Kick-off: self-driving tow tractor for mail centres

The national postal operator is tendering for a stand-on tow tractor that hauls trains of roll-cage carts between docks and sorting halls. It must drive itself, and a rider must be able to step on and take over. The framework is for 150 a year.

Ratings
- Tows 4,500 kg on level, sealed concrete at about 2 m/s.
- Carries a rider of 120 kg.
- Works an eight-hour mixed shift on one charge. Logs from the present tractors show a mean draw of 1.4 kW.
- Stops with a full train from full speed within 4.5 m of the command, even if the drive electronics have failed.

Space
- At most 1.85 m long, 1.25 m wide and 2.3 m high.
- Turns round without carts inside a 3.2 m circle.
- At most 1,500 kg with battery, for the mezzanine floors.

Must fit what they own
- Lead-acid batteries, 24 V 600 Ah, 781 x 368 x 590 mm and 500 kg, changed from the side at floor-level stands.
- Cart drawbars with a 25.4 mm eye, its middle 217 mm above the floor.

Safety
- ISO 3691-4 for driverless trucks. People must be detected ahead and along both sides.
- An emergency stop within reach from each side and from the riding position.

Surroundings and service
- Indoors, dry, 5 to 40 °C, with daily knocks from cages and pillars.
- The operator's own fitters must be able to take out the drive motor and brake with hand tools, leaving the console and battery in place.

Cost
- Works cost of 50,000 euros or less per tractor, sensors and battery included.
- No more than 40,000 euros of tooling for the whole contract. The tender is scored on price, and the volume won't carry more.

Processes and suppliers are open. Please come back with a layout, the load figures behind it, and a plain statement of anything that falls short.

The designer's answer:

**What a full train asks of the floor**

I budget 736 kg for the tractor and 500 kg for its battery. With the train that makes 5,736 kg. At 2% rolling resistance it needs 1.13 kN to keep moving. Starting at 0.2 m/s² raises this to 2.27 kN, and I apply all of it to the hitch. At a grip of 0.5, the driven wheels must carry 2,270 / (0.5 x 9.81) = 463 kg. Cruising takes 1.13 kN x 2 m/s = 2.3 kW.

**Turning inside 3.2 m**

A conventional steered axle that reaches 45° swings the bumper corner on a 1.90 m radius. That is a 3.8 m circle, so it loses. One wheel in front that both drives and steers through ±90° lets the tractor pivot about the middle of its rear axle. The farthest point is then the scanner guard, 1.42 m away, and the circle is 2.84 m. Two plain wheels stand at the rear, 700 mm apart, 980 mm behind the steering axis.

**A 500 kg battery across the body**

Set lengthwise, the 781 mm battery would make the tractor 413 mm longer, or 2.07 m. It therefore lies across, in a 377 mm bay between bulkhead and console wall, and rolls out sideways on four steel rollers. Two gates with rubber buffers clamp it. Its place ahead of the rear axle puts 500 x 539 / 980 = 275 kg on the drive wheel, over half of what the grip needs. Two small ballast plates add a little to it.

**A still motor above a wheel that swings**

A motor that turned with the wheel would flex its heavy leads at every corner. Mine stands fixed on the steering axis and drives down through a claw coupling. A 17:63 spur pair and a 7:38 spiral bevel set give 20.1:1. The 3 kW motor's 9.55 N m becomes 9.55 x 20.1 x 0.94 = 180 N m at the wheel, against 144 N m rolling. Its 17 N m peak gives 320 N m, against about 290 N m at the start. A worm box at some 75% efficiency would take still more from the eight-hour shift.

The tyre stands outside the gear case, so the bearings carry an overhung load. With 7.5 kN on the tyre, and load centres 87 and 173 mm from its middle, the inner taper roller bearing takes 7.5 x 173 / 86 = 15 kN. It is rated at 76 kN. The crown wheel's key alone bears 320 N m at 97 MPa.

Case, pan and lid are milled from continuous-cast ductile iron bar, and the round cover is turned. Foundry patterns for 150 sets a year would eat into the tooling allowance. The case is therefore a plain prism with straight bores.

**Steering it on the spot**

I estimate 145 N m to twist the loaded tyre at standstill. A 300 W servo with a 40:1 gearhead drives a 100-tooth ring through 20 teeth: 0.95 x 40 x 5 x 0.8 = 152 N m, 200 N m at peak, at 90°/s. A crossed roller bearing of 295 mm carries the gearbox under a 25.4 mm plate. Steel pins stop it 6° past its range.

**A frame that is only cut and welded**

The frame is S235 plate, mostly 12.7 to 25.4 mm, plasma or laser cut. It needs no dies or moulds, and its weight is useful for grip. The drive plate needs level seats, which welding would spoil. Milling them afterwards means putting the whole frame on a large machine. Instead the two cheeks are finished singly, then welded in while bolted and dowelled to a flat jig plate. One dowel sits in a hole and the other in a slot, so the remaining pitch error does no harm.

The green hood and the console cowl are thermoformed ABS with draft and generous corners. Injection moulds would exceed the tooling limit. The doors are 2.66 mm steel, because they meet the cages. The handle yoke, with its curved horns, is investment cast in A356.

**A hitch sized by the eye**

The pin is 24.7 mm thick to suit the 25.4 mm eye. Between jaws 65 mm apart at their middles, 2.27 kN bends it to 2,270 x 65 / 4 / 1,479 = 25 MPa, so strength does not decide. A spring drives it down onto a polyurethane ring, and an index plunger locks it shut or holds it open.

**Seeing and stopping**

The front safety scanner stands so far forward that its beam starts ahead of the bumper, with slots in its cradle so that all 190° of its beam pass. One scanner stands outside each flank. Recessed, they would lose the view along the side, and the width limit has room for them. Cages would hit them first, so each sits inside a steel bow that is welded to the side rail and stands 28 mm further out. The bow's top edge lies 24 mm below the scanner's window, clear of the beam. The battery rolls out 8 mm ahead of it, and it takes 12 mm from the rider's step. Bracket and scanner drop in from above. How hard a knock the bow bears is to be tested. Lidar and cameras sit on a pedestal above the nose.

Allowing 0.3 s of delay, 3.9 m remain for braking. That asks 1.8 kN beyond the drag, or 11.5 N m at the motor. I take a 16 N m spring brake. Two relay contacts in series cut its current, whatever the inverter does.

**A rider behind the battery**

Self-driving needs the steering motor anyway, so the handlebar steers by wire, which saves a mechanical link past the battery. A spring and heart cam return it to straight ahead. The rider stands on a pressure-sensitive mat, in front of a padded hoop of 30 x 3 mm tube.

**Leads round a moving battery**

Leads to the rear run under the battery, between its rollers. The console harness rises through the deck and crosses above the battery's path, under a steel guard and the console's tray. Motors, bearings, bevel set, tyres, inverters, sensors and switches are bought.

**Building and reaching it**

The gearbox is built on the bench and bolted under the drive plate, and the motors go on top. The unit then drops onto its dowels in the frame. Power panel, deck, pedestal and hood follow, then console, coupler and hoop, and last the doors and battery. Brake and motor lift off under the deck and leave by the door openings. The oil level plug and grease nipple face the right door.

**Check against the brief**

- Tow 4,500 kg: met by calculation on level floors; grip to be tested. I estimate 760 kg on the drive wheel.
- About 2 m/s: met, 1.98 m/s at 3,000 rpm.
- Rider of 120 kg: with the load spread over its depth, the floor plate sees about 88 MPa and flexes some 7 mm. With its front edge free, a rider standing there would load about half that depth and double both figures, so a steel bar of 25.4 x 12.7 mm, welded to the console wall, carries that edge. The rear edge, spanning 553 mm between the wheel cheeks, sees some 120 MPa; S235 yields at 235. To be tested.
- Eight hours on one charge: not assured. With a new battery at room temperature, 14.4 kWh x 0.8 / 1.4 kW = 8.2 h. Near 5 °C a lead-acid battery gives less, so there I expect it to fall short. To be tested. If the logged tractors are hand-driven, computer, sensors, safety controller and lamps add up to 0.2 kW here, which leaves 11.5 / 1.6 = 7.2 h. The charging contacts can top it up between jobs, but that is no longer one charge. Question to the operator: would that do? If not, the mean draw must fall below 11.5 / 8 = 1.44 kW, and further for work near 5 °C. A full train at full speed without pause draws 3.6 kW and lasts only 3.2 h.
- Stop within 4.5 m: 3.1 m of braking plus 0.6 m of delay; to be tested. Scanners, mat and brake button call on the motor first; should it fail, the brake must follow within (4.5 - 3.1) / 2 = 0.7 s, a time still to be set.
- Length 1,653, width 1,150 over the scanner bows and height 2,061 mm: met, against 1,850, 1,250 and 2,300.
- Circle of 3.2 m: met, 2.84 m.
- Mass: 1,236 kg budgeted. The parts may come to some 70 kg more, still below 1,500 kg; to be weighed.
- Battery: fits, 368 mm in a 377 mm bay. Do the operator's stands meet its underside, 130 mm up?
- Drawbar: fits, with a 24.7 mm pin and the eye's middle at 217 mm.
- ISO 3691-4: not met yet, and the rest is to be assessed. Three scanners look ahead and along the sides, but the flank beams, at least 274 mm up, miss the standard's 200 mm lying test body. They must come lower, and the bows with them.
- Emergency stops: met, with two on the nose and two on the hoop, all within 0.25 m of a side, and one on the console, 0.1 m ahead of the mat.
- Motor and brake removal: provided for; to be tried on the first tractor.
- 5 to 40 °C and daily knocks: not shown. On hot days the nose reaches 51 °C; its electronics' ratings must cover that, and the bumper's strength be worked out.
- Works cost and tooling: not costed. Both must be priced before we tender. The plate frame, bar-cut housings and formed covers serve them.

Weak spots still open: steering torque is only 5% above the estimate before peak, so I must measure it and fit a stronger servo if it falls short; and the charging contacts hang 34 mm above the floor, so how high are the operator's sills? One bars release: three wheels tip at an estimated 18°. The safety controller must limit speed by steering angle and steering angle by speed, since the wheel swings faster than a train slows. Both limits must be worked out with the rider leaning outward and a braking train pushing, and then tested. Until then, safety in bends is missed.

The model that follows has no limits on speed and steering in bends yet, and I won't release it without both, nor before the flank beams come lower. The questions to the operator can run alongside.

design.py (build123d, millimetres) builds the pieces and their assembly, and ends with product, the parts list, where each made piece names the folder of its shop programs. Its other words: bodies: what moves as one, the first standing still; joins: how the copies of a body hold; joints: a tree, each at 0 in the pose drawn; after: joints that move first; holds_by: the pair that keeps a setting, or hand, or load; stops: copies that meet at the end of a range; couples: gears, screws, belts and cables; followers: pushed along until they touch; rolls: how it runs on the floor; springs: their two ends; cables: drawn only; order: each copy with the way it comes from, and how far; show: about six seconds of the product at work; along: threaded on before the wire is fixed; carries: the load of its use; yearly: how many are made in a year; spec: the ratings, loads, sizes and flows of such a product; drives: what moves each axis; unit: two parts of one bought reducer or screw. Part 1 of 5:

FILE: design.py
"""Dual-mode autonomous stand-on tow tractor for 4,500 kg. y = 0 is the face of the doors; right is +x, as seen from the front."""
import functools
import math

from build123d import *


# Stock sheet and plate
T2, T3, T5, T6, T10, T13, T19, T25 = 2.66, 3.04, 4.76, 6.35, 9.53, 12.7, 19.05, 25.4
EDGE_BREAK = (0.2, 0.5)  # ISO 13715: every cut edge is broken so far with a flap disc before bending, welding and coating, and is drawn square
PITCH = {3: 0.5, 4: 0.7, 5: 0.8, 6: 1, 8: 1.25, 10: 1.5, 12: 1.75, 16: 2}
CLEARANCE = {3: 3.4, 4: 4.5, 5: 5.5, 6: 6.6, 8: 9, 10: 11, 12: 13.5, 16: 17.5}
BALL_FIT, TYRE_FIT = 0.02, 0.2  # interference of ball bearings in the hubs and the column (N7), and of press-on tyres
SLIP_FIT = 0.02  # the gearbox's cups and outer rings slide in their seats (H7), so that they and their shims lift out by hand
DOWEL_SEAT, SHIM, CLINCH_HOLE = 7.97, 1, 8.7  # shim packs are chosen at assembly and drawn at their middle size

# Nose
HALF, NOSE_FLAT, NOSE_SWEEP, NOSE_R = 430, 118, 22, 90
SEAM, DOOR_LOW, DOOR_TOP = 3, 288, 727
DOOR_SCREW_X, DOOR_SCREW_Z, DOOR_WASHER_T = 43, (339, 676), 2.5
DOOR_REST_X = 267
HOOD_LOW, HOOD_TOP, HOOD_R, HOOD_DRAFT, SHELL = 730, 790, 45, 3, 4
DECK_TOP, COVER_WASHER_T = HOOD_TOP - SHELL, 1.6
NOTCH_X, NOTCH_Y, NOTCH_R = 196, 295, 12  # lets each hood half slide out from under the pedestal
POST_Y, POST_HALF = 2 * T2, 65
FAN_X, FAN_Y, FAN_Z, FAN_SIDE, FAN_T, FAN_FLANGE, FAN_BORE, FAN_HUB, FAN_HOLES = 383, 300, 640, 120, 38, 5, 115.6, 54, 105
VENT_SLOT, VENT_PITCH, VENT_COUNT = (110, 7), 11, 10

# Bumper and front scanner
SKIRT_OUT, SKIRT_TOP = 3, 283
BEAD_D, BEAD_TURN, BEAD_TAIL = 12, 34, 12
BUMPER_HALF, BUMPER_Y, BUMPER_LOW, BUMPER_TOP = 435, -20, 135, 250
FACET_TOP_X, FACET_LOW_X, FACET_LOW, FACET_SWEEP = 245, 373, 161, 25
CRADLE_HALF, CRADLE_LOW, CRADLE_FRONT = 105, 76, -85
CRADLE_TOP = SKIRT_TOP - T6
SCANNER_LOW, SCANNER_BACK, GUARD_Z, GUARD_Y, GUARD_T = 89, 40, 194, -138, 5
SCAN_Z, SCAN_GAP, SCAN_BACK = 150, 30, -40  # all 190 degrees of the beam pass the cradle's legs here
SCANNER_PLUG_Z, AIM_Z, AIM_PIVOT_Y, AIM_CLAMP_Y, AIM_HOLE = 215, 240, -43, -73, 8.5  # the wide hole lets the scan plane be levelled by 2 degrees each way

# Frame
GROUND, CROSS_Y, BULKHEAD_Y, WALL_Y, REAR_Y = 51, 75, 540, 930, 1365
BAY_Y, PLATFORM_Y, TAIL_Y = BULKHEAD_Y + T13, WALL_Y + T13, REAR_Y + T25
RAIL_IN, RAIL_LOW_TOP, RAIL_TOP, REAR_TOP, BELLY_END = HALF - T25, 122, 184, 400, 1180
CHEEK_X, PLATE_LOW = 225, 403
PLATE_TOP, BULKHEAD_TOP = PLATE_LOW + T25, HOOD_TOP - T5
SEAT_Y, SEAT_H = (105, 500), 3  # the drive plate's seats stand proud of the cheeks
DUCT_X, DUCT_Z = 150, 102
ROLLER_X, ROLLER_Z, ROLLER_D, ROLLER_L = (-330, -90, 90, 330), 105, 50, WALL_Y - BAY_Y - SHIM
BATTERY = (781, 368, 590)
BATTERY_Y, BATTERY_LOW = (BAY_Y + WALL_Y) / 2, ROLLER_Z + ROLLER_D / 2
BATTERY_TOP, BATTERY_LID_H, BATTERY_LID_T = BATTERY_LOW + BATTERY[2], 16, 3
LEAD_X, LEAD_Y, LEAD_Z = 347, (595, 640), BATTERY_TOP + 34  # where the minus and the plus lead end
FUSE_L, FUSE_H, FUSE_TAB = 56, 18, 4
BUFFER_D, BUFFER_H, BUFFER_SQUEEZE, BUFFER_APART, GATE_H, TONGUE_H = 40, 20, 2.5, 260, 120, 60
GATE_X, GATE_Z = BATTERY[0] / 2 + BUFFER_H - BUFFER_SQUEEZE, BATTERY_LOW + BATTERY[2] / 2
FLANK_Y, FLANK_LOW = 1000, 168
BOW_X, BOW_HALF, BOW_R, BOW_LOW, BOW_FOOT = 575, 67, 50, 150, 70  # the scanner's lead passes under the bow, outside its feet
TAIL_GUARD_X, TAIL_GUARD_HALF, TAIL_GUARD_Z = 304, 99, (96, 212)

# Drive unit, about the steering axis
STEER_Y, WHEEL_D, WHEEL_W, TYRE_SEAT = 300, 254, 100, 165.1
AXLE_Z = WHEEL_D / 2
SPUR_MODULE, PINION_TEETH, WHEEL_TEETH = 2.5, 17, 63
BEVEL_MODULE, BEVEL_TEETH, CROWN_TEETH = 3.5, 7, 38
RING_MODULE, RING_TEETH, STEER_TEETH, BACKLASH = 3, 100, 20, 0.15
SPUR_X = SPUR_MODULE * (PINION_TEETH + WHEEL_TEETH) / 2
STEER_R = RING_MODULE * (RING_TEETH + STEER_TEETH) / 2
SENSOR_ANGLE, SENSOR_SEAT, STOP_ANGLE, STEER_RANGE = 126, (372, 398), 101, 90
CASE_IN, CASE_WALL, CASE_OUT, CASE_R, CASE_NECK, CASE_TOP, CASE_ROOM = 56, 83, 140, 86, 70, 262, 138
END_WASHER_X, LOCK_WASHER_T = -15, 3.4
INNER_CUP_X, CROWN_HUB, LOWER_CUP_Z, UPPER_CUP_Z = 67, (108, 170), 204, 332.25
PAN_FLOOR, PAN_TOP, LID_TOP = 284, 315, 343
PAN_RADII, PAN_ROOM_RADII = (78, 104), (42, 84)
SPUR_LOW, SPUR_TOP, RING_TOP, SLEW_LOW = 287, 312, 368, 371
GREASE_Z, GREASE_THREAD, GREASE_DEPTH = 335, (8, 1), (8, 82)  # depth of the nipple's thread, and of its way into the upper bearing's pocket
LEVEL_Z, LEVEL_THREAD, LEVEL_FLAT, LEVEL_RING_T = 303, (12, 1.5), 1.5, 1.5  # oil goes in here until it runs back out, 11 up the spur gears' teeth
SLEW_BORE, SLEW_OD, SLEW_W, SLEW_TRACK, SLEW_INNER_PCD, SLEW_OUTER_PCD = 160, 295, 35, 227.5, 184, 270
MOTOR_PILOT, MOTOR_H, BRAKE_H, ENCODER_STUB = 140, 235, 48.4, 15  # brake and motor lift off under the deck and leave by the doors
PINION_BEARING_Z, COUPLING_Z, COUPLING_HUB, COUPLING_SEAT = 318, PLATE_TOP - 42, (9, 35), 20.02
COUPLING_D, CLAWS, CLAW_ROOT, CLAW_TIP, SPIDER_BORE = 55, 4, 17, 7, 24
CLAW_ANGLE = 90 / CLAWS
TAPERS = {  # bore, outside, width, cone, cup
    "30205": (25, 52, 16.25, 15, 13), "32007": (35, 62, 18, 18, 14), "30208": (40, 80, 19.75, 18, 16), "30210": (50, 90, 21.75, 20, 17)}
OUTER_CUP_X, UPPER_CONE_Z, SHIELD_T = CROWN_HUB[1] + TAPERS["30208"][2], UPPER_CUP_Z - TAPERS["30205"][2], 0.3
BALLS = {"6003": (17, 35, 10, 22.8), "6004": (20, 42, 12, 27), "6005": (25, 47, 12, 32), "6205": (25, 52, 15, 33.6)}  # bore, outside, width, inner ring
PINION_FOOT_Z = PAN_FLOOR - BALLS["6003"][2]

# Rear wheels and coupler
WHEELBASE, TRACK, REAR_D, REAR_W, REAR_SEAT, REAR_AXLE_D = 980, 700, 152, 76, 110, 20
REAR_AXLE_Y = STEER_Y + WHEELBASE
REAR_GAP = RAIL_IN - TRACK / 2 - REAR_W / 2
WHEEL_CHEEK_X = TRACK / 2 - REAR_W / 2 - REAR_GAP - T19
LENGTH, JAW_R, JAW_Z, GUIDE_Z, GUIDE_HALF, HITCH_LIFT = 1653, 45, (175, 240), 374, 40, 71
HITCH_Y = GUARD_Y + LENGTH - JAW_R
HITCH_BUFFER_Z, HITCH_BUFFER_T, HITCH_BUFFER_BORE = JAW_Z[1] + T19, 5, 26
COLLAR_Z, COLLAR_D, COLLAR_H, LEVER_Z = HITCH_BUFFER_Z + HITCH_BUFFER_T, 42, 12, 455
LOCK_Z, LOCK_THREAD, LOCK_PIN, LOCK_TRAVEL = GUIDE_Z + T25 / 2, (16, 1.5), 8, 8

# Pedestal and mast
SPACER_H = 5
BRIDGE_LOW = DECK_TOP + SPACER_H
BRIDGE_TOP = BRIDGE_LOW + T5
BRIDGE_DOWEL_SLOT, BRIDGE_SCREW_SLOT = (11, 8.3), (8, CLEARANCE[6])  # on the right side; they point at the left dowel's reamed hole, so that the pitch may stray in welding
PED_HALF, PED_FRONT, PED_WAIST, PED_REAR, PED_STEP, PED_TOP = 138, 300, 330, 470, 980, 1205
STRIP_X = 118
PLINTH_HALF, PLINTH_FLAT, PLINTH_FRONT, PLINTH_TOP = 150, 90, 250, 860
MAST_HALF, MAST_LOW, MAST_TOP, MAST_FRONT, LIDAR_Y = 47, 1125, 1381, 245, 228
MAST_PLATE_Y, MAST_PLATE_Z = 272, (1143, 1188)
LAMP_Z, LAMP_Y, LAMP_HALF, LENS_X, TOF_Z = 1059, 251, 68, 32, 1210
LAMP_TILT = 25  # set by its two side screws; throws the spot 2 m ahead
STOP_X, STOP_Y, RISER_X, RISER_Y = 343, 365, 45, 385
SCREEN = (120, 620, 1414)

# Console and handlebar
TRAY_HALF, TRAY_STEP, TRAY_TOP = 374, 640, 845
COWL_HALF, COWL_TOP, COWL_SHOULDER, COWL_FRONT, COWL_CREASE, COWL_LEAN = 374, 990, 150, 652, 245, 8
HANDLE_Y, HANDLE_HALF, HANDLE_RANGE, GRIP_Y, GRIP_Z = 830, 205, 60, 50, 1288
COLUMN_D, COLUMN_LOW, COLUMN_TOP, SHAFT_LOW, SHAFT_TOP = 48, 906, 1205, 849, 1262
BRACKET_HALF, BRACKET_FOOT = 135, 180
CRANK_R, CRANK_LOW, CRANK_TOP, CRANK_PIN, CRANK_SEAT, CIRCLIP_T = 50, 866, 878, 12, 11.97, 1.2
CAM_R, CAM_OFFSET, CAM_NOTCH, CAM_NOSE_L = 46, 20, 5, 22
CAM_NOSE_Y = math.sqrt((CAM_R + CRANK_PIN / 2) ** 2 - CAM_OFFSET ** 2)
ROCKER_X, ROCKER_LOW, SPRING_X, SPRING_Y, ANCHOR_D, ANCHOR_NECK = 100, CRANK_TOP + 1, -90, (28, -132), 8, 5.6
HOOK_Y = (SPRING_Y[0] + ANCHOR_NECK / 2, SPRING_Y[1] - ANCHOR_NECK / 2)  # the hooks bear on the far sides of the pins' necks
ROCKER_TOP, ROCKER_PLAY = ROCKER_LOW + T10, 0.6  # the play takes plate that is rolled 0.4 over size
SPRING_Z, ROCKER_POST_TOP = (TRAY_TOP - T5 + ROCKER_TOP) / 2, ROCKER_TOP + ROCKER_PLAY
HEAD_TOP, POD_HALF, POD_TOP = 1304, 25, 1332
THUMB_START, THUMB_END = 36, 69
THUMB_LEAD, THUMB_RANGE = (47, 1316), 30

# The console's harness rises through the deck and crosses above the tray's step, 35 over the highest point of the battery as it rolls out
DECK_DUCT_Y, HARNESS_Y, HARNESS_Z, BRANCH_Y = 497, 695, 815, 676
HARNESS_GUARD_HALF, HARNESS_GUARD_H, HARNESS_GUARD_Y = 34, 44, (485, TRAY_STEP - 6)
CLIP_BORE, LEAD_CLIP_BORE, CLIP_WALL, CLIP_TAIL, CLIP_T = 25, 9, 2.8, 9.5, 2

# Hoop, backrest and tower
HOOP_D, HOOP_WALL, HOOP_X, HOOP_LOW, HOOP_KNEE, HOOP_PEAK, HOOP_R, CROWN_R = 30, 3, 386, 220, 1590, 1648, 70, 1700
HOOP_Y = TAIL_Y + T10 + HOOP_D / 2
BAR_D, BAR_WALL, BAR_RISE, BAR_R, BAR_Z = 22, 3, 36, 2400, (1262, 1344)
ROD_D, UPRIGHT_X, ROD_END_Z, ROD_KNEE_Z = 16, 172, 1406, 1476
BAR_FRONT, BACK_Y = HOOP_Y - BAR_D / 2, HOOP_Y - HOOP_D / 2 - T3
PAD_HALF, PAD_LOW, PAD_SHOULDER, PAD_PEAK, PAD_T, PAD_WING = 372, 720, 1240, 1276, 50, 95
PAD_RECESS = (13, -14, 0)  # over the clinch nuts
HOOP_STOP = (326, 1360, 1390)
POLE_X, POLE_D, POLE_LOW, TOWER_LOW, TIER_LOW, HEIGHT = 284, 20, 1272, 1626, 1785, 2061
TIERS = (TIER_LOW, 1842, 1906, 1968, HEIGHT)
TIER_R, TIER_LENS_R, TIER_RIM, SADDLE_D, SADDLE_T = 35, 33, 9, 18, 4
POLE_Y = BAR_FRONT - T6 - POLE_D / 2
POLE_WALL = 5
CROWN_SLOPE = math.degrees(math.atan2(HOOP_PEAK - HOOP_KNEE, HOOP_X))

# Power panel
PANEL_Y, STANDOFF_H, BOARD_T = BULKHEAD_Y - T6, 6, 1.6
INTERFACE_BOARD, INTERFACE_HOLES = (120, 80), (110, 70)
HANDLE_BOARD, HANDLE_HOLES = (36, 64), (28, 0)

UP, DOWN, FRONT, REAR, LEFT, RIGHT = (0, 0, 1), (0, 0, -1), (0, -1, 0), (0, 1, 0), (-1, 0, 0), (1, 0, 0)
SIDES = (1, -1)
CUT, KEEP = Mode.SUBTRACT, Mode.INTERSECT
STANDING = (Align.CENTER, Align.CENTER, Align.MIN)


def tan(degrees):
    return math.tan(math.radians(degrees))


def polar(radius, degrees, x=0):
    return x + radius * math.cos(math.radians(degrees)), radius * math.sin(math.radians(degrees))


def at(x, y, z, way=UP):
    """A place whose z points along way; on upright faces its y points up."""
    return Plane((x, y, z), x_dir=(1, 0, 0) if way[2] else (-way[1], way[0], 0), z_dir=way).location


def grid(place, dx, dy, z=0):
    return [place * Pos(x, y, z) for x in sorted({-dx / 2, dx / 2}) for y in sorted({-dy / 2, dy / 2})]


def circle_of(place, diameter, count, start=0):
    return [place * Pos(*polar(diameter / 2, start + 360 * k / count)) for k in range(count)]


def nose_y(x, out=0):
    """The swept face of the nose at x, or a face so far outside it."""
    return (x - NOSE_FLAT) * tan(NOSE_SWEEP) - out / math.cos(math.radians(NOSE_SWEEP))


def shoulder(side, degrees):
    """A place on the cowl's round shoulder, so many degrees down from the top."""
    centre = COWL_HALF - (COWL_TOP - TRAY_TOP) * tan(COWL_LEAN) - COWL_SHOULDER * tan(45 - COWL_LEAN / 2)
    return Pos(side * centre, 800, COWL_TOP - COWL_SHOULDER) * Rot(0, side * degrees, 0) * Pos(0, 0, COWL_SHOULDER)


# Where the units stand
HERE = Location()
DRIVE = Pos(0, STEER_Y, 0)
AXLE = DRIVE * at(0, 0, AXLE_Z, RIGHT)
LAYSHAFT = DRIVE * Pos(SPUR_X, 0, 0)
MOTOR = DRIVE * Pos(0, 0, PLATE_TOP)
BRAKE = MOTOR * Pos(0, 0, MOTOR_H)
ENCODER = BRAKE * Pos(0, 0, BRAKE_H)
STEERER = DRIVE * Pos(-STEER_R, 0, 0)
SENSOR = DRIVE * Rot(0, 0, SENSOR_ANGLE - 180) * Pos(-STEER_R, 0, 0)
DRAIN = AXLE * Pos(0, -60, CASE_OUT + 12)
BREATHER = DRIVE * Pos(167, 0, LID_TOP)
GREASE_NIPPLE = LAYSHAFT * at(0, -PAN_RADII[1], GREASE_Z, FRONT)  # it and the level plug face the right door, between bumper and drive plate, beside the tyre
LEVEL_PLUG = LAYSHAFT * Rot(0, 0, 4) * at(0, LEVEL_FLAT - PAN_RADII[1], LEVEL_Z, FRONT)
# Of each pair in the drive unit, the first dowel enters a slot and the second a reamed hole
CASE_DOWELS = [DRIVE * Pos(SPUR_X, s * 52, CASE_TOP) for s in SIDES]
LID_DOWELS = [DRIVE * Pos(*polar(94, s * 98, SPUR_X), PAN_TOP) for s in SIDES]
RING_DOWELS = [DRIVE * Pos(*polar(58, s * 60), LID_TOP) for s in SIDES]
SEAT_DOWELS = grid(DRIVE, 2 * CHEEK_X + T25, 0, PLATE_LOW)
DECK_DOWELS = [Pos(s * 180, 375, DECK_TOP - T6) for s in SIDES]
STOP_PINS = [DRIVE * Pos(*polar(STEER_R, s * STOP_ANGLE)) for s in SIDES]
REAR_WHEELS = [at(s * TRACK / 2, REAR_AXLE_Y, REAR_D / 2, (s, 0, 0)) for s in SIDES]
HITCH = Pos(0, HITCH_Y, 0)
HITCH_LOCK = HITCH * at(GUIDE_HALF, 0, LOCK_Z, RIGHT)
BUFFERS = [p for s in SIDES for p in grid(at(s * GATE_X, BATTERY_Y, GATE_Z, (-s, 0, 0)), BUFFER_APART, 0)]
PLUS_POST = Pos(LEAD_X - FUSE_L, LEAD_Y[1], LEAD_Z - FUSE_H / 2)
FANS = [at(s * FAN_X, FAN_Y, FAN_Z, (s, 0, 0)) for s in SIDES]
DOOR_RESTS = [Pos(s * DOOR_REST_X, nose_y(DOOR_REST_X, SKIRT_OUT - T10 / 2), SKIRT_TOP) * Rot(0, 0, s * NOSE_SWEEP) for s in SIDES]
HANDLE = Pos(0, HANDLE_Y, 0)
GRIPS = [HANDLE * at(0, GRIP_Y, GRIP_Z, (s, 0, 0)) for s in SIDES]
HORN_BUTTON, BRAKE_BUTTON = HANDLE * at(0, -46, 1298, FRONT), HANDLE * at(0, 78, 1316, REAR)
ROCKER_PIVOT = HANDLE * Pos(ROCKER_X, CAM_NOSE_Y, 0)
ANCHORS = [HANDLE * at(SPRING_X, SPRING_Y[0], ROCKER_TOP, DOWN), HANDLE * at(SPRING_X, SPRING_Y[1], TRAY_TOP - T5)]
HANDLE_PCB = HANDLE * Pos(0, 22, HEAD_TOP + STANDOFF_H)
KEY_SWITCH, PILOT_LAMP, RESET_BUTTON = shoulder(-1, 52), shoulder(-1, 35), shoulder(1, 58)
CONSOLE_STOP = Pos(170, 870, COWL_TOP)
FRONT_SCANNER = Pos(0, SCANNER_BACK, SCANNER_LOW)
FLANK_SCANNERS = [Pos(s * (HALF + T10), FLANK_Y, FLANK_LOW) * Rot(0, 0, s * 90) for s in SIDES]
STOPS = [Pos(s * STOP_X, STOP_Y, BRIDGE_TOP) * Rot(0, 0, 180) for s in SIDES] + [at(s * HOOP_STOP[0], *HOOP_STOP[1:], (s, 0, 0)) for s in SIDES]
LAMP = at(0, LAMP_Y, LAMP_Z, FRONT) * Rot(LAMP_TILT, 0, 0)
TOF = at(0, 268, TOF_Z, FRONT)
LIDAR = at(0, LIDAR_Y, MAST_TOP - T6, DOWN)
CAMERAS = [Pos(s * 91, 325, PED_TOP) for s in SIDES]
ANTENNAS = [at(s * 100, PED_FRONT, 1170, FRONT) for s in SIDES]
SERVICE_PORT = at(-PED_HALF, 345, 1072, LEFT)
LAMP_LEAD_Z, CLIP_Y = 1086, BULKHEAD_Y - CLIP_BORE / 2 - CLIP_WALL
RISERS = [Pos(s * RISER_X, RISER_Y, DECK_TOP) for s in SIDES]
CABLE_CLIPS = grid(at(0, BULKHEAD_Y, 290, FRONT), 2 * DUCT_X, 200)
LEAD_CLIPS = [at(0, HARNESS_Y + 55, TRAY_TOP - T5, DOWN), *[Pos(s * 130, BRANCH_Y, TRAY_TOP) * Rot(0, 0, 90) for s in SIDES]]
CHARGER = at(DUCT_X, 740, GROUND, DOWN)
GROMMETS = {  # hole, bore, panel, and the piece and place of each
    "Duct": (50, 40, T13, [(plate, at(s * DUCT_X, y, DUCT_Z, way)) for plate, y, way in (("Bulkhead-1", BULKHEAD_Y, FRONT), ("Console wall-1", PLATFORM_Y, REAR)) for s in SIDES]),
    "Belly": (44, 34, T19, [("Belly plate-1", CHARGER * at(0, 0, -T19, DOWN))]),
    "Rail": (40, 30, T25, [(f"Side rail-{k + 1}", at(s * HALF, FLANK_Y + 90, 130, (s, 0, 0))) for k, s in enumerate(SIDES)] + [("Rear plate-1", at(s * 230, TAIL_Y, 125, REAR)) for s in SIDES]),
    "Deck": (46, 37, T6, [("Deck-1", place) for place in (*RISERS, *[Pos(x, DECK_DUCT_Y, DECK_TOP) for x in (105, 0)])]),
    "Pedestal": (18, 8, T5, [(f"Pedestal side {side}-1", at(s * PED_HALF, RISER_Y + 12, 830, (s, 0, 0))) for side, s in zip(("right", "left"), SIDES)]),
    "Mast": (28, 19, T3, [("Pedestal skin-1", place) for place in (Pos(0, PED_WAIST, PED_TOP), at(0, PED_FRONT + T3, 1158, REAR))]),
    "Lamp": (14, 6, T3, [("Service panel-1", at(0, PED_FRONT - T3, LAMP_LEAD_Z, FRONT))]),
    "Tray": (30, 20, T5, [("Console tray-1", place) for place in (HANDLE * Pos(0, 0, TRAY_TOP), Pos(0, HARNESS_Y, TRAY_TOP), at(0, TRAY_STEP, HARNESS_Z, FRONT))]),
}
ARM = Pos(0, 278, MAST_TOP)
DISPLAY = at(*SCREEN, REAR)
TOWER = Pos(POLE_X, POLE_Y, 0)
PLUG = at(262, 612, 858, FRONT)
STRAP = at(-140, TAIL_Y, 75, REAR)
INTERFACE_PCB = at(40, PANEL_Y - STANDOFF_H, 520, FRONT)
MODULES = {  # width, height, depth, fixing holes apart, places
    "traction inverter": (200, 150, 62, (184, 130), [at(275, PANEL_Y, 530, FRONT)]),
    "steering inverter": (150, 100, 48, (134, 0), [at(-295, PANEL_Y, 520, FRONT)]),
    "safety controller": (150, 96, 80, (134, 0), [at(-295, PANEL_Y, 660, FRONT)]),
    "converter": (130, 64, 40, (114, 0), [at(-130, PANEL_Y, z, FRONT) for z in (680, 580)]),
    "contactor": (84, 56, 62, (68, 0), [at(x, PANEL_Y, 670, FRONT) for x in (225, 325)] + [at(138, PANEL_Y, 535, FRONT) * Rot(0, 0, 90)]),
    "fuse holder": (110, 36, 28, (94, 0), [at(115, PANEL_Y, 620, FRONT)]),
    "charge fuse": (110, 36, 28, (94, 0), [at(-2, PANEL_Y, 600, FRONT)]),
    "key relay": (124, 32, 30, (108, 0), [at(-295, PANEL_Y, 591, FRONT)]),
    "brake relay": (124, 30, 70, (108, 0), [at(275, PANEL_Y, 623.5, FRONT)]),
    "fuse block": (120, 50, 36, (104, 0), [at(-95, PANEL_Y, 508, FRONT)]),
    "horn": (100, 24, 34, (86, 0), [at(0, PANEL_Y, 675, FRONT)]),
    "computer": (230, 170, 64, (214, 150), [at(0, PED_REAR, 1085, FRONT)]),
    "switch": (130, 70, 32, (114, 0), [at(-50, PED_REAR, 920, FRONT)]),
    "inertial sensor": (76, 44, 24, (60, 0), [at(75, PED_REAR, 920, FRONT)]),
}
MODULE_FLANGE = 4

# Screws: head, thread, length, and the places of their heads. All have a locking patch on the thread
SCREWS = {
    "ballast": ("Cap", 16, 45, [at(s * (CHEEK_X + 2 * T25), y, 330, (s, 0, 0)) for s in SIDES for y in (260, 460)]),
    "front scanner": ("Cap", 6, 16, grid(at(0, SCANNER_BACK + T6, SCANNER_PLUG_Z, REAR), 120, 70)),
    "scanner pivot": ("Button", 6, 20, [at(s * (CRADLE_HALF + COVER_WASHER_T), AIM_PIVOT_Y, AIM_Z, (s, 0, 0)) for s in SIDES]),
    "scanner clamp": ("Button", 6, 20, [at(s * (CRADLE_HALF + COVER_WASHER_T), AIM_CLAMP_Y, AIM_Z, (s, 0, 0)) for s in SIDES]),
    "guard": ("Button", 6, 12, [at(s * (CRADLE_HALF + GUARD_T), y, GUARD_Z, (s, 0, 0)) for s in SIDES for y in (-76, -61)]),
    "roller front": ("Cap", 10, 30, [at(x, BULKHEAD_Y, ROLLER_Z, FRONT) for x in ROLLER_X]),
    "roller rear": ("Cap", 10, 30, [at(x, PLATFORM_Y, ROLLER_Z, REAR) for x in ROLLER_X]),
    "gate": ("Cap", 6, 25, [at(s * (GATE_X + T10), WALL_Y + T13 / 2, GATE_Z + z, (s, 0, 0)) for s in SIDES for z in (-40, 0, 40)]),
    "battery fuse": ("Button", 10, 20, [PLUS_POST * Pos(0, 0, FUSE_TAB)]),
    "battery lid": ("Button", 6, 12, grid(Pos(0, BATTERY_Y, BATTERY_TOP), BATTERY[0] - 28, BATTERY[1] - 28, BATTERY_LID_H)),
    "flank bracket": ("Button", 10, 25, [at(s * (HALF + T10), FLANK_Y + y, 110, (s, 0, 0)) for s in SIDES for y in (-30, 30)]),
    "flank scanner": ("Cap", 6, 16, [at(s * HALF, FLANK_Y + y, FLANK_LOW + 55, (-s, 0, 0)) for s in SIDES for y in (-36, 36)]),
    "floor": ("Button", 8, 20, grid(at(0, 1150, RAIL_TOP + T6), 2 * HALF - T25, 380)),
    "charger": ("Cap", 6, 16, grid(CHARGER, 180, 0, 6)),
    "strap": ("Button", 6, 12, [STRAP * Pos(0, 0, 3)]),
    "tail guard": ("Button", 6, 12, [p for s in SIDES for p in grid(at(s * TAIL_GUARD_X, TAIL_Y + T3, sum(TAIL_GUARD_Z) / 2, REAR), 2 * TAIL_GUARD_HALF + 34, 0)]),
    "coupler": ("Cap", 16, 40, grid(at(0, TAIL_Y + T19, 262, REAR), 150, 160)),
    "hoop": ("Cap", 10, 30, [at(s * x, TAIL_Y + T10, z, REAR) for s in SIDES for x in (HOOP_X - 28, HOOP_X + 28) for z in (250, 375)]),
    "drive plate": ("Cap", 10, 45, [p for apart in (170, 340) for p in grid(DRIVE, 2 * CHEEK_X + T25, apart, PLATE_TOP)]),
    "stop pin": ("Cap", 10, 40, [place * Pos(0, 0, PLATE_TOP) for place in STOP_PINS]),
    "case cover": ("Cap", 8, 25, circle_of(AXLE * Pos(0, 0, CASE_OUT + 12), 155, 8, 22.5)),
    "pan": ("Cap", 12, 30, grid(DRIVE * Pos((CASE_IN + CASE_OUT) / 2, 0, PAN_FLOOR - 12.5), 50, 104)),
    "lid": ("Cap", 8, 35, [DRIVE * Pos(*p, LID_TOP - 9) for p in [polar(94, a, SPUR_X) for a in (-120, -75, -25, 25, 75, 120)] + [polar(62, a) for a in (120, 180, 240)]]),
    "lug": ("Cap", 12, 16, [DRIVE * Pos(STEER_R + 11, 0, LID_TOP)]),
    "ring to lid": ("Cap", 12, 35, circle_of(DRIVE * Pos(0, 0, RING_TOP - 4), 116, 6, 30)),
    "ring to bearing": ("Cap", 10, 40, circle_of(DRIVE * at(0, 0, LID_TOP + 11, DOWN), SLEW_INNER_PCD, 12, 15)),
    "slewing": ("Cap", 10, 40, circle_of(DRIVE * at(0, 0, SLEW_LOW + 11, DOWN), SLEW_OUTER_PCD, 12, 15)),
    "wheel": ("Cap", 12, 30, circle_of(DRIVE * at(14, 0, AXLE_Z, LEFT), 100, 5, 90)),
    "shaft end": ("Cap", 16, 45, [DRIVE * at(END_WASHER_X - LOCK_WASHER_T, 0, AXLE_Z, LEFT)]),
    "motor": ("Cap", 10, 30, circle_of(MOTOR * Pos(0, 0, 14), 215, 4, 45)),
    "brake": ("Cap", 6, 60, circle_of(ENCODER, 112, 3, 90)),
    "encoder": ("Cap", 4, 8, grid(ENCODER, 72, 0, 3)),
    "steering motor": ("Cap", 8, 25, circle_of(STEERER * Pos(0, 0, PLATE_TOP + 10), 104, 4, 45)),
    "steering pinion": ("Cap", 8, 20, [STEERER * at(0, 0, LID_TOP - 5, DOWN)]),
    "angle sensor": ("Cap", 5, 10, grid(SENSOR, 0, 74, PLATE_TOP + 4)),
    "sensor pinion": ("Cap", 4, 10, [SENSOR * at(0, 0, SENSOR_SEAT[0] - 1, DOWN)]),
    "panel": ("Cap", 8, 16, grid(at(0, PANEL_Y, 590, FRONT), 780, 240)),
    "interface board": ("Cap", 3, 12, grid(INTERFACE_PCB, *INTERFACE_HOLES, BOARD_T)),
    "cable clip": ("Cap", 6, 12, [place * Pos(CLIP_BORE / 2 + CLIP_TAIL, 0, CLIP_T) for place in CABLE_CLIPS]),
    "lead clip": ("Button", 6, 8, [place * Pos(LEAD_CLIP_BORE / 2 + CLIP_TAIL, 0, CLIP_T) for place in LEAD_CLIPS]),
    "harness guard": ("Button", 6, 8, grid(at(0, 585, HOOD_TOP + T3), 2 * HARNESS_GUARD_HALF + 34, 0)),
    "deck front": ("Cap", 8, 16, grid(at(0, POST_Y + T13 + T6, 722, REAR), 90, 0)),
    "deck rear": ("Cap", 8, 16, [at(s * x, BULKHEAD_Y - T6, 748, FRONT) for s in SIDES for x in (190, 330)]),
    "fan": ("Cap", 4, 45, [p for place in FANS for p in grid(place, FAN_HOLES, FAN_HOLES, FAN_T)]),
    "hood": ("Button", 6, 12, grid(at(0, 400, HOOD_TOP), 520, 200, COVER_WASHER_T)),
    "bridge": ("Button", 6, 16, [at(s * x, y, BRIDGE_TOP) for s in SIDES for x, y in ((180, 310), (180, 440))]),
    "door front": ("Button", 10, 20, [at(DOOR_SCREW_X, -DOOR_WASHER_T, z, FRONT) for z in DOOR_SCREW_Z]),
    "door rear": ("Button", 6, 12, [at(s * HALF, BULKHEAD_Y + T13 / 2, z, (s, 0, 0)) for s in SIDES for z in DOOR_SCREW_Z]),
    "service panel": ("Button", 6, 12, [at(x, PED_FRONT - T3, z, FRONT) for x, z in ((-112, 1052), (112, 1052), (0, 1002), (119, 1029))]),
    "panel top": ("Cap", 5, 10, [at(-30, PED_FRONT - T3, 1109, FRONT)]),
    "socket tether": ("Button", 5, 12, [SERVICE_PORT * Pos(0, -26, 0)]),
    "lamp bracket": ("Button", 6, 12, grid(at(0, PED_FRONT - 2 * T3, LAMP_Z, FRONT), 70, 0)),
    "lamp": ("Cap", 6, 12, [at(s * (LAMP_HALF + T3), LAMP_Y, LAMP_Z, (s, 0, 0)) for s in SIDES]),
    "tof": ("Button", 5, 12, [at(s * MAST_HALF, y, TOF_Z, (s, 0, 0)) for s in SIDES for y in (258, 282)]),
    "lidar": ("Button", 5, 12, grid(at(0, LIDAR_Y, MAST_TOP), 36, 0)),
    "arm": ("Cap", 5, 12, grid(ARM, 44, 0, 5)),
    "screen": ("Cap", 4, 10, grid(at(SCREEN[0], SCREEN[1] - 4, SCREEN[2], FRONT), 75, 75)),  # VESA 75
    "camera": ("Cap", 4, 8, [p for place in CAMERAS for p in grid(place * at(0, 0, -T3, DOWN), 45, 0)]),
    "antenna": ("Cap", 4, 8, [p for place in ANTENNAS for p in grid(place * at(0, 0, -T3, DOWN), 40, 0)]),
    "rear cover": ("Button", 5, 12, grid(at(0, PED_REAR + T6, 998, REAR), STRIP_X + PED_HALF - T5, 290)),
    "nose stop": ("Cap", 4, 8, [place * Pos(s * 20, s * 27, 3) for place in STOPS[:2] for s in SIDES]),
    "hoop stop": ("Cap", 4, 8, [place * Pos(s * 20, s * 27, 3) for place in STOPS[2:] for s in SIDES]),
    "tray front": ("Button", 6, 16, grid(at(0, BULKHEAD_Y + T13 / 2, HOOD_TOP), 560, 0)),
    "tray rear": ("Button", 8, 16, [at(x, PLATFORM_Y + T5, 795, REAR) for x in (-300, 0, 300)]),
    "plug": ("Cap", 6, 40, grid(PLUG * Pos(-50, 0, 0), 0, 28, 33)),
    "column bracket": ("Cap", 8, 16, grid(HANDLE * at(0, 0, TRAY_TOP - T5, DOWN), 2 * BRACKET_FOOT - 30, 90)),
    "rocker post": ("Cap", 6, 55, [ROCKER_PIVOT * Pos(0, 0, ROCKER_POST_TOP + COVER_WASHER_T)]),
    "cowl": ("Button", 6, 16, grid(at(0, HANDLE_Y, COWL_TOP), 200, 80, COVER_WASHER_T)),
    "shroud": ("Button", 5, 16, [HANDLE * at(s * 32, 0, 1180, (s, 0, 0)) for s in SIDES]),
    "reader": ("Cap", 4, 8, grid(HANDLE * Pos(0, 72, TRAY_TOP), 30, 0, 3)),
    "crank": ("Dog", 8, 16, [HANDLE * at(0, s * 22, 890, (0, s, 0)) for s in SIDES]),
    "yoke": ("Dog", 8, 16, [HANDLE * at(s * 22, 0, 1225, (s, 0, 0)) for s in SIDES]),
    "grip bar": ("Set", 8, 12, [HANDLE * at(0, GRIP_Y + 22, GRIP_Z, REAR)]),
    "pod": ("Button", 5, 12, [HANDLE * at(s * POD_HALF, -13, 1292, (s, 0, 0)) for s in SIDES]),
    "handle board": ("Cap", 3, 12, grid(HANDLE_PCB, *HANDLE_HOLES, BOARD_T)),
    "pad": ("Button", 6, 12, grid(at(0, BACK_Y + T3, 970, REAR), 560, 380)),
    "sign": ("Button", 5, 25, grid(at(0, BAR_FRONT - T3, 1366, FRONT), 220, 0)),
    "pole": ("Cap", 5, 30, [at(POLE_X, POLE_Y - POLE_D / 2 - SADDLE_T, z, FRONT) for z in (1353, 1441)]),
    **{name: ("Cap", 5, 10, [p for place in places for p in grid(place, *apart, MODULE_FLANGE)])
       for name, (_, _, _, apart, places) in MODULES.items()},
}
PANEL_MODULES, PEDESTAL_MODULES = list(MODULES)[:-3], list(MODULES)[-3:]
WASHERED = ("hood", "cowl", "scanner pivot", "scanner clamp", "rocker post")


# ---------------------------------------------------------------- sketches and features

def path(points, closed=False):
    """Lines through (u, v) corners; a third value rounds that corner."""
    stations = []
    for k, point in enumerate(points):
        corner = Vector(*point[:2])
        if len(point) < 3 or not point[2]:
            stations.append([corner])
            continue
        back, on = ((Vector(*points[i % len(points)][:2]) - corner).normalized() for i in (k - 1, k + 1))
        half = math.acos(back.dot(on)) / 2
        reach = point[2] / math.tan(half)
        stations.append([corner + back * reach, corner + (back + on).normalized() * point[2] * (1 / math.sin(half) - 1), corner + on * reach])
    edges = []
    for k, station in enumerate(stations):
        if len(station) == 3:
            edges.append(Edge.make_three_point_arc(*station))
        if closed or k + 1 < len(stations):
            edges.append(Edge.make_line(station[-1], stations[(k + 1) % len(stations)][0]))
    return Wire(edges)


def outline(points):
    return Face(path(points, closed=True))


def both_sides(points):
    """The right half of an outline, followed by its mirror image."""
    return [*points, *[(-p[0], *p[1:]) for p in reversed(points) if p[0]]]


def oblong(u0, u1, v0, v1, r=0):
    return [(u0, v0, r), (u1, v0, r), (u1, v1, r), (u0, v1, r)]


def folded(points, t):
    """Section of bent sheet that lies to the left of the points; a third value is the bend's inside radius."""
    ways = [(Vector(*b[:2]) - Vector(*a[:2])).normalized() for a, b in zip(points, points[1:])]
    near, far = [], []
    for point, a, b in zip(points, [ways[0], *ways], [*ways, ways[-1]]):
        shift = Vector(-a.Y - b.Y, a.X + b.X) * (t / (1 + a.dot(b)))
        radii = (0, 0) if len(point) < 3 else (point[2] + t, point[2]) if a.cross(b).Z > 0 else (point[2], point[2] + t)
        near.append((*point[:2], radii[0]))
        far.append((point[0] + shift.X, point[1] + shift.Y, radii[1]))
    return outline(near + far[::-1])


def egg(radii):
    """Two circles, on the steering axis and on the layshaft, and their tangents."""
    turn = 90 + math.degrees(math.asin((radii[1] - radii[0]) / SPUR_X))
    small, large = [polar(radii[0], a) for a in (turn, 180, -turn)], [polar(radii[1], a, SPUR_X) for a in (-turn, 0, turn)]
    return Face(Wire([Edge.make_three_point_arc(*small), Edge.make_line(small[2], large[0]), Edge.make_three_point_arc(*large), Edge.make_line(large[2], small[0])]))


def prism(axis, section, start, end, mode=Mode.ADD):
    """Extrudes a section along an axis: (y, z) along "x", (x, z) along "y", (x, y) along "z"."""
    plane, way = {"x": (Plane.YZ, RIGHT), "y": (Plane.XZ, REAR), "z": (Plane.XY, UP)}[axis]
    face = outline(section) if isinstance(section, list) else section
    extrude(Pos(Vector(way) * start) * plane.location * face, amount=end - start, dir=way, mode=mode)


def turned(profile, place=HERE, mode=Mode.ADD):
    """Revolves (radius, z) corners about the z of a place."""
    revolve(place * Plane.XZ.location * outline(profile), axis=Axis(place.position, Plane(place).z_dir), mode=mode)


def rounds(places, d, start, end, mode=Mode.ADD):
    with Locations(*[place * Pos(0, 0, start) for place in places]):
        Cylinder(d / 2, end - start, align=STANDING, mode=mode)


def bores(places, d, start, end):
    rounds(places, d, start, end, CUT)


def seen_from(frame, places):
    return [frame.inverse() * place for place in places]


def clear(*names, frame=HERE, counterbore=0):
    """Clearance holes for these sets of screws."""
    for name in names:
        _, d, length, places = SCREWS[name]
        bores(seen_from(frame, places), CLEARANCE[d], -length, 1)
        if counterbore:
            bores(seen_from(frame, places), counterbore, 0, d + 2)


def tapped(*names, frame=HERE, through=0):
    """Tapped holes for these sets of screws: blind, with the tap drill running on, or through so far under the head."""
    for name in names:
        _, d, length, places = SCREWS[name]
        bores(seen_from(frame, places), d, -(through or length + 2 * PITCH[d]), 1)
        if not through:
            bores(seen_from(frame, places), round(d - PITCH[d] + 0.01, 1), -length - 4 * PITCH[d], 0)


def dowel_seats(places):
    """Blind reamed holes in which dowels are tight."""
    bores(places, DOWEL_SEAT, -12, 0)
    bores(places, 7.8, -14, 0)


def clinched(*names):
    """Holes for the clinch nuts that take these sets of screws."""
    for name in names:
        bores(SCREWS[name][3], CLINCH_HOLE, -2 * T3, -T3)


def grommet_holes(*names):
    for name in names:
        hole, _, panel, seats = GROMMETS[name]
        bores([place for _, place in seats], hole, -panel, 0)


def sleeve(bore, outside, start, end, edge=0.5):
    """Profile of a ring with broken edges."""
    a, b = bore / 2, outside / 2
    return [(a + edge, start), (b - edge, start), (b, start + edge), (b, end - edge), (b - edge, end), (a + edge, end), (a, end - edge), (a, start + edge)]


def grooved(shaft, grooves):
    """Profile corners of (diameter, from, to) grooves along a shaft."""
    return [corner for d, start, end in grooves for corner in ((shaft / 2, start), (d / 2, start), (d / 2, end), (shaft / 2, end))]


def cut_teeth(module, teeth, start, end):
    """Cuts 20 degree involute teeth into a blank; one tooth points along +x."""
    pitch, pressure = module * teeth / 2, math.radians(20)
    base, root, tip = pitch * math.cos(pressure), pitch - 1.25 * module, pitch + module + 0.2
    low = max(base, root)
    radii = [low + (tip - low) * (k / 5) ** 1.5 for k in range(6)]
    rolls = [math.acos(base / r) for r in radii]
    half = [math.degrees((math.pi * module / 2 - BACKLASH) / (2 * pitch) + math.tan(pressure) - pressure - math.tan(a) + a) for a in rolls]
    step = 360 / teeth
    rising, falling = [polar(r, a) for r, a in zip(radii, half)], [polar(r, step - a) for r, a in zip(radii, half)]
    foot = [falling[0], *([polar(root, step - half[0]), polar(root, half[0])] if root < base else []), rising[0]]
    gap = Face(Wire([Edge.make_spline([Vector(p) for p in rising]), *Wire.make_polygon([rising[-1], polar(tip + module, step / 2), falling[-1]], close=False).edges(),
                     Edge.make_spline([Vector(p) for p in falling]), *Wire.make_polygon(foot, close=False).edges()]))
    extrude([Pos(0, 0, start) * Rot(0, 0, k * step) * gap for k in range(teeth)], amount=end - start, dir=UP, mode=CUT)


KEYS = {  # DIN 6885 A: width, height, length, depth in the shaft, shaft, middle along the shaft
    "flange": (12, 8, 40, 5, 40, 21), "crown": (14, 9, 56, 5.5, 45, sum(CROWN_HUB) / 2), "spur": (8, 7, 22, 4, 30, 301), "steering": (6, 6, 20, 3.5, 22, 356),
    "brake": (6, 6, 18, 3.5, 20, MOTOR_H + 10), "pinion": (6, 6, 20, 3.5, 20, COUPLING_Z - sum(COUPLING_HUB) / 2), "rotor": (6, 6, 20, 3.5, 20, COUPLING_Z + sum(COUPLING_HUB) / 2 - PLATE_TOP),
    "sensor": (3, 3, 16, 1.8, 10, sum(SENSOR_SEAT) / 2)}


def key_top(name):
    _, height, _, depth, shaft, _ = KEYS[name]
    return shaft / 2 - depth + height + 0.3


def key_body(name, mode=Mode.ADD):
    """The key on the +x side of its shaft, or its seat."""
    width, height, length, depth, shaft, middle = KEYS[name]
    with BuildSketch(Plane.YZ.offset(shaft / 2 - depth)) as shape:
        with Locations((0, middle)):
            SlotOverall(length, width, rotation=90)
    extrude(shape.sketch, amount=height, mode=mode)


def keyway(name, start, end):
    prism("z", oblong(0, key_top(name), -KEYS[name][0] / 2, KEYS[name][0] / 2), start, end, CUT)


def tube_along(points, d, wall=0):
    """Bent tube or rod through (x, z) corners."""
    line = Plane.XZ.location * path(points)
    with BuildSketch(Plane(line @ 0, x_dir=REAR, z_dir=line % 0)) as section:
        Circle(d / 2)
        if wall:
            Circle(d / 2 - wall, mode=CUT)
    sweep(section.sketch, line)


def mirrored(part):
    with BuildPart() as other:
        add(part)
        mirror(about=Plane.YZ, mode=Mode.REPLACE)
    return other.part


def ring_of(profile):
    with BuildPart() as ring:
        turned(profile)
    return ring.part


# ---------------------------------------------------------------- frame

def make_bulkhead():
    with BuildPart() as plate:
        prism("y", both_sides([(HALF, GROUND), (HALF, SKIRT_TOP - 6), (HALF - T2, SKIRT_TOP), (HALF - T2, BULKHEAD_TOP, HOOD_R)]), BULKHEAD_Y, BAY_Y)
        grommet_holes("Duct")
        for s in SIDES:  # for the gates' tongues
            prism("y", oblong(s * (GATE_X - 10), s * (GATE_X + T10), GATE_Z - TONGUE_H / 2 - 3, GATE_Z + TONGUE_H / 2 + 3, 2), BULKHEAD_Y, BAY_Y, CUT)
        clear("roller front")
        tapped("panel", "deck rear", "cable clip", through=25)
        tapped("door rear", "tray front")
    return plate.part


def make_belly_plate():
    with BuildPart() as plate:
        prism("z", oblong(-RAIL_IN, RAIL_IN, BAY_Y, BELLY_END), GROUND, GROUND + T19)
        grommet_holes("Belly")
        tapped("charger", through=30)
    return plate.part


def make_side_rail():
    with BuildPart() as rail:
        prism("x", [(BAY_Y, GROUND), (REAR_Y, GROUND), (REAR_Y, RAIL_TOP), (WALL_Y, RAIL_TOP), (WALL_Y, RAIL_LOW_TOP, 6), (BAY_Y, RAIL_LOW_TOP)], RAIL_IN, HALF)
        bores(REAR_WHEELS[:1], REAR_AXLE_D, 0, 100)
        grommet_holes("Rail")
        tapped("flank bracket", through=40)
        tapped("floor")
    return rail.part


def make_console_wall():
    gate_seat = [(RAIL_IN, GATE_Z - GATE_H / 2 - 10), (GATE_X, GATE_Z - GATE_H / 2), (GATE_X, GATE_Z + GATE_H / 2), (RAIL_IN, GATE_Z + GATE_H / 2 + 10)]
    with BuildPart() as wall:
        prism("y", both_sides([(RAIL_IN, GROUND + T19), *gate_seat, (RAIL_IN, 700, 100), (TRAY_HALF, 770, 100), (TRAY_HALF, TRAY_TOP - 14)]), WALL_Y, PLATFORM_Y)
        grommet_holes("Duct")
        clear("roller rear")
        tapped("tray rear", through=25)
        tapped("gate")
    return wall.part


def make_rear_plate():
    with BuildPart() as plate:
        prism("y", both_sides([(HALF, GROUND), (HALF, REAR_TOP, 15)]), REAR_Y, TAIL_Y)
        grommet_holes("Rail")
        tapped("coupler", "hoop", through=50)
        tapped("strap", "tail guard")
    return plate.part


def make_wheel_cheek():
    with BuildPart() as cheek:
        prism("x", oblong(BELLY_END, REAR_Y, GROUND, RAIL_TOP), WHEEL_CHEEK_X, WHEEL_CHEEK_X + T19)
        bores(REAR_WHEELS[:1], REAR_AXLE_D, -100, 0)
    return cheek.part


def cheek_outline(stock=0):
    front, top = CROSS_Y + T13, PLATE_LOW - SEAT_H
    seat = [(SEAT_Y[1], top), (SEAT_Y[1], PLATE_LOW + stock), (SEAT_Y[0], PLATE_LOW + stock), (SEAT_Y[0], top)]
    return [(front, BUMPER_LOW), (360, BUMPER_LOW, 60), (500, GROUND + 10, 60), (BULKHEAD_Y, GROUND + 10), (BULKHEAD_Y, top), *seat, (front, top, 10)]


# Each cheek's seat is milled, tapped and reamed before welding. The two go into the frame bolted and dowelled to one flat jig plate,
# which stays on until the welds are cold and leaves level and pitch within 0.2. The drive plate takes one dowel in a round hole and the other in a slot.
def make_drive_cheek():
    with BuildPart() as cheek:
        prism("x", cheek_outline(), CHEEK_X, CHEEK_X + T25)
        tapped("ballast", through=80)
        tapped("drive plate")
        dowel_seats(SEAT_DOWELS)
    return cheek.part


def make_cross_plate():
    with BuildPart() as plate:
        prism("y", oblong(-270, 270, BUMPER_LOW, CRADLE_TOP, 3), CROSS_Y, CROSS_Y + T13)
        bores([at(0, CROSS_Y, SCANNER_PLUG_Z, REAR)], 40, 0, T13)
    return plate.part


DRIVE_PLATE = oblong(-250, 250, -195, 205, 12)
PLATE_BORES = [(DRIVE, MOTOR_PILOT), (STEERER, 60), (SENSOR, 36)]
SLEW_RELIEF, CLIP_HOLES = 244, grid(HERE, 400, 340)
DOWEL_SLOT, DOWEL_SLOT_DEPTH = (11, 8.04), 15


def dowel_slot(dowels):
    """It takes the first of two dowels and points at the second, so that their pitch may stray."""
    here, other = (place.position for place in seen_from(DRIVE, dowels))
    with BuildSketch(Plane(here, x_dir=other - here, z_dir=UP), mode=Mode.PRIVATE) as slot:
        SlotOverall(*DOWEL_SLOT)
    return slot.sketch.face()


def slot_and_hole(dowels, thickness, slot_depth=DOWEL_SLOT_DEPTH):
    """Locates a piece on two dowels: the reamed hole places it, and the slot's flanks clock it."""
    extrude(dowel_slot(dowels), amount=slot_depth, dir=UP, mode=CUT)
    bores(seen_from(DRIVE, dowels[1:]), 8, 0, thickness)

def make_drive_plate():
    with BuildPart() as plate:
        prism("z", DRIVE_PLATE, PLATE_LOW, PLATE_TOP)
        bores([HERE], SLEW_OD + 0.1, PLATE_LOW, SLEW_LOW + SLEW_W)
        bores([HERE], SLEW_RELIEF, PLATE_LOW, SLEW_LOW + SLEW_W + 2)
        bores(CLIP_HOLES, 6.6, PLATE_LOW, PLATE_TOP)
        for place, d in PLATE_BORES:
            bores(seen_from(DRIVE, [place]), d, PLATE_LOW, PLATE_TOP)
        slot_and_hole(SEAT_DOWELS, T25)
        clear("drive plate", "stop pin", frame=DRIVE)
        tapped("slewing", "motor", "steering motor", "angle sensor", frame=DRIVE, through=50)
    return plate.part


def make_stop_pin():  # meets the lug screw on the lid 6 degrees past the steering range
    with BuildPart() as pin:
        rounds([HERE], 20, LID_TOP + 3, PLATE_LOW)
        tapped("stop pin", frame=STOP_PINS[0])
    return pin.part


def make_ballast():  # loads the drive wheel for traction
    with BuildPart() as block:
        prism("x", oblong(230, 490, 250, 380, 15), CHEEK_X + T25, CHEEK_X + 2 * T25)
        clear("ballast")
    return block.part


def make_skirt():
    start, side = CRADLE_HALF + T10 * math.sin(math.radians(NOSE_SWEEP)), HALF + SKIRT_OUT
    with BuildPart() as skirt:
        prism("z", folded([(start, nose_y(start, SKIRT_OUT)), (side, nose_y(side, SKIRT_OUT), NOSE_R + SKIRT_OUT - T10), (side, BULKHEAD_Y)], T10), BUMPER_LOW, SKIRT_TOP)
    return skirt.part


BEAD_OUT, BEAD_Z = SKIRT_OUT + BEAD_D / 2, SKIRT_TOP - BEAD_D / 2
NOSE_CENTRE = Vector(HALF - NOSE_R, nose_y(HALF - NOSE_R, -NOSE_R))
BEAD_KNEE = NOSE_CENTRE + Vector(polar((NOSE_R + BEAD_OUT) / math.cos(math.radians(BEAD_TURN / 2)), NOSE_SWEEP - 90 + BEAD_TURN / 2))
BEAD_END = BEAD_KNEE + Vector(polar((NOSE_R + BEAD_OUT) * tan(BEAD_TURN / 2) + BEAD_TAIL, NOSE_SWEEP + BEAD_TURN))
BEAD_LINE = [(NOSE_FLAT, nose_y(NOSE_FLAT, BEAD_OUT)), (BEAD_KNEE.X, BEAD_KNEE.Y, NOSE_R + BEAD_OUT), (BEAD_END.X, BEAD_END.Y)]


def make_skirt_bead():  # a round rubbing bar along the skirt's top edge, under the door
    with BuildPart() as bead:
        tube_along(BEAD_LINE, BEAD_D)
    return bead.part


def flat_bar_along(corners, flat, plane):
    """Flat bar (thickness, width) bent through corners in a plane."""
    line = plane.location * path(corners)
    sweep(Plane(line @ 0, x_dir=plane.z_dir, z_dir=line % 0) * Face.make_rect(*flat[::-1]), line)


CRADLE_MID, GUARD_MID, GUARD_BOW, GUARD_R = CRADLE_HALF - 5, CRADLE_HALF + GUARD_T / 2, 20, 200
GUARD_PEAK = GUARD_Y + GUARD_T / 2 - GUARD_R * (1 / math.cos(math.radians(GUARD_BOW)) - 1)
GUARD_KNEE = GUARD_PEAK + GUARD_MID * tan(GUARD_BOW)
CRADLE = dict(corners=both_sides([(CRADLE_MID, CRADLE_TOP), (CRADLE_MID, CRADLE_LOW + 5, 20)]), flat=(10, CROSS_Y - CRADLE_FRONT), plane=Plane.XZ.offset(-(CRADLE_FRONT + CROSS_Y) / 2))
GUARD = dict(corners=both_sides([(GUARD_MID, -52), (GUARD_MID, GUARD_KNEE, 10), (0, GUARD_PEAK, GUARD_R)]), flat=(GUARD_T, 14), plane=Plane.XY.offset(GUARD_Z))


def make_scanner_cradle():
    with BuildPart() as cradle:
        flat_bar_along(**CRADLE)
        prism("x", oblong(CRADLE_FRONT, SCAN_BACK, SCAN_Z - SCAN_GAP / 2, SCAN_Z + SCAN_GAP / 2), -CRADLE_HALF, CRADLE_HALF, CUT)
        tapped("guard", through=20)
        clear("scanner pivot")
        bores(SCREWS["scanner clamp"][3], AIM_HOLE, -20, 0)
    return cradle.part


def make_scanner_bracket():  # tilts between the cradle's legs, and is clamped from outside on shims
    x, y = CRADLE_MID - CRADLE["flat"][0] / 2 - SHIM, SCANNER_BACK + T6
    low, top = SCANNER_PLUG_Z - 47, SCANNER_PLUG_Z + 47
    with BuildPart() as bracket:
        prism("z", folded([(x, CRADLE_FRONT), (x, y, 6.5), (-x, y, 6.5), (-x, CRADLE_FRONT)], T6), low, top)
        prism("x", [(CRADLE_FRONT, low), (15, low), (CRADLE_FRONT, AIM_Z - 14)], -x, x, CUT)
        bores([at(0, SCANNER_BACK, SCANNER_PLUG_Z, REAR)], 40, 0, T6)
        clear("front scanner")
        tapped("scanner pivot", "scanner clamp", through=25)
    return bracket.part


def make_cradle_gusset():
    with BuildPart() as gusset:
        prism("y", [(CRADLE_HALF, 101), (CRADLE_HALF + 8, 101), (130, BUMPER_LOW, 10), (130, CRADLE_TOP - 6, 5), (CRADLE_HALF, CRADLE_TOP - 6)], BUMPER_Y - T10, BUMPER_Y)
    return gusset.part


def make_scanner_hood():
    with BuildPart() as hood:
        prism("z", both_sides([(0, GUARD_Y - 8, 170), (CRADLE_HALF - 3, CRADLE_FRONT - 6, 15), (CRADLE_HALF - 3, CROSS_Y + 6)]), CRADLE_TOP, SKIRT_TOP)
    return hood.part


def make_scanner_guard():
    with BuildPart() as guard:
        flat_bar_along(**GUARD)
        clear("guard")
    return guard.part


def make_door_post():
    with BuildPart() as post:
        prism("y", oblong(-POST_HALF, POST_HALF, SKIRT_TOP, 745), POST_Y, POST_Y + T13)
        tapped("door front", "deck front", through=25)
    return post.part


def facet_y(x, start):
    return BUMPER_Y + (x - start) * tan(FACET_SWEEP)
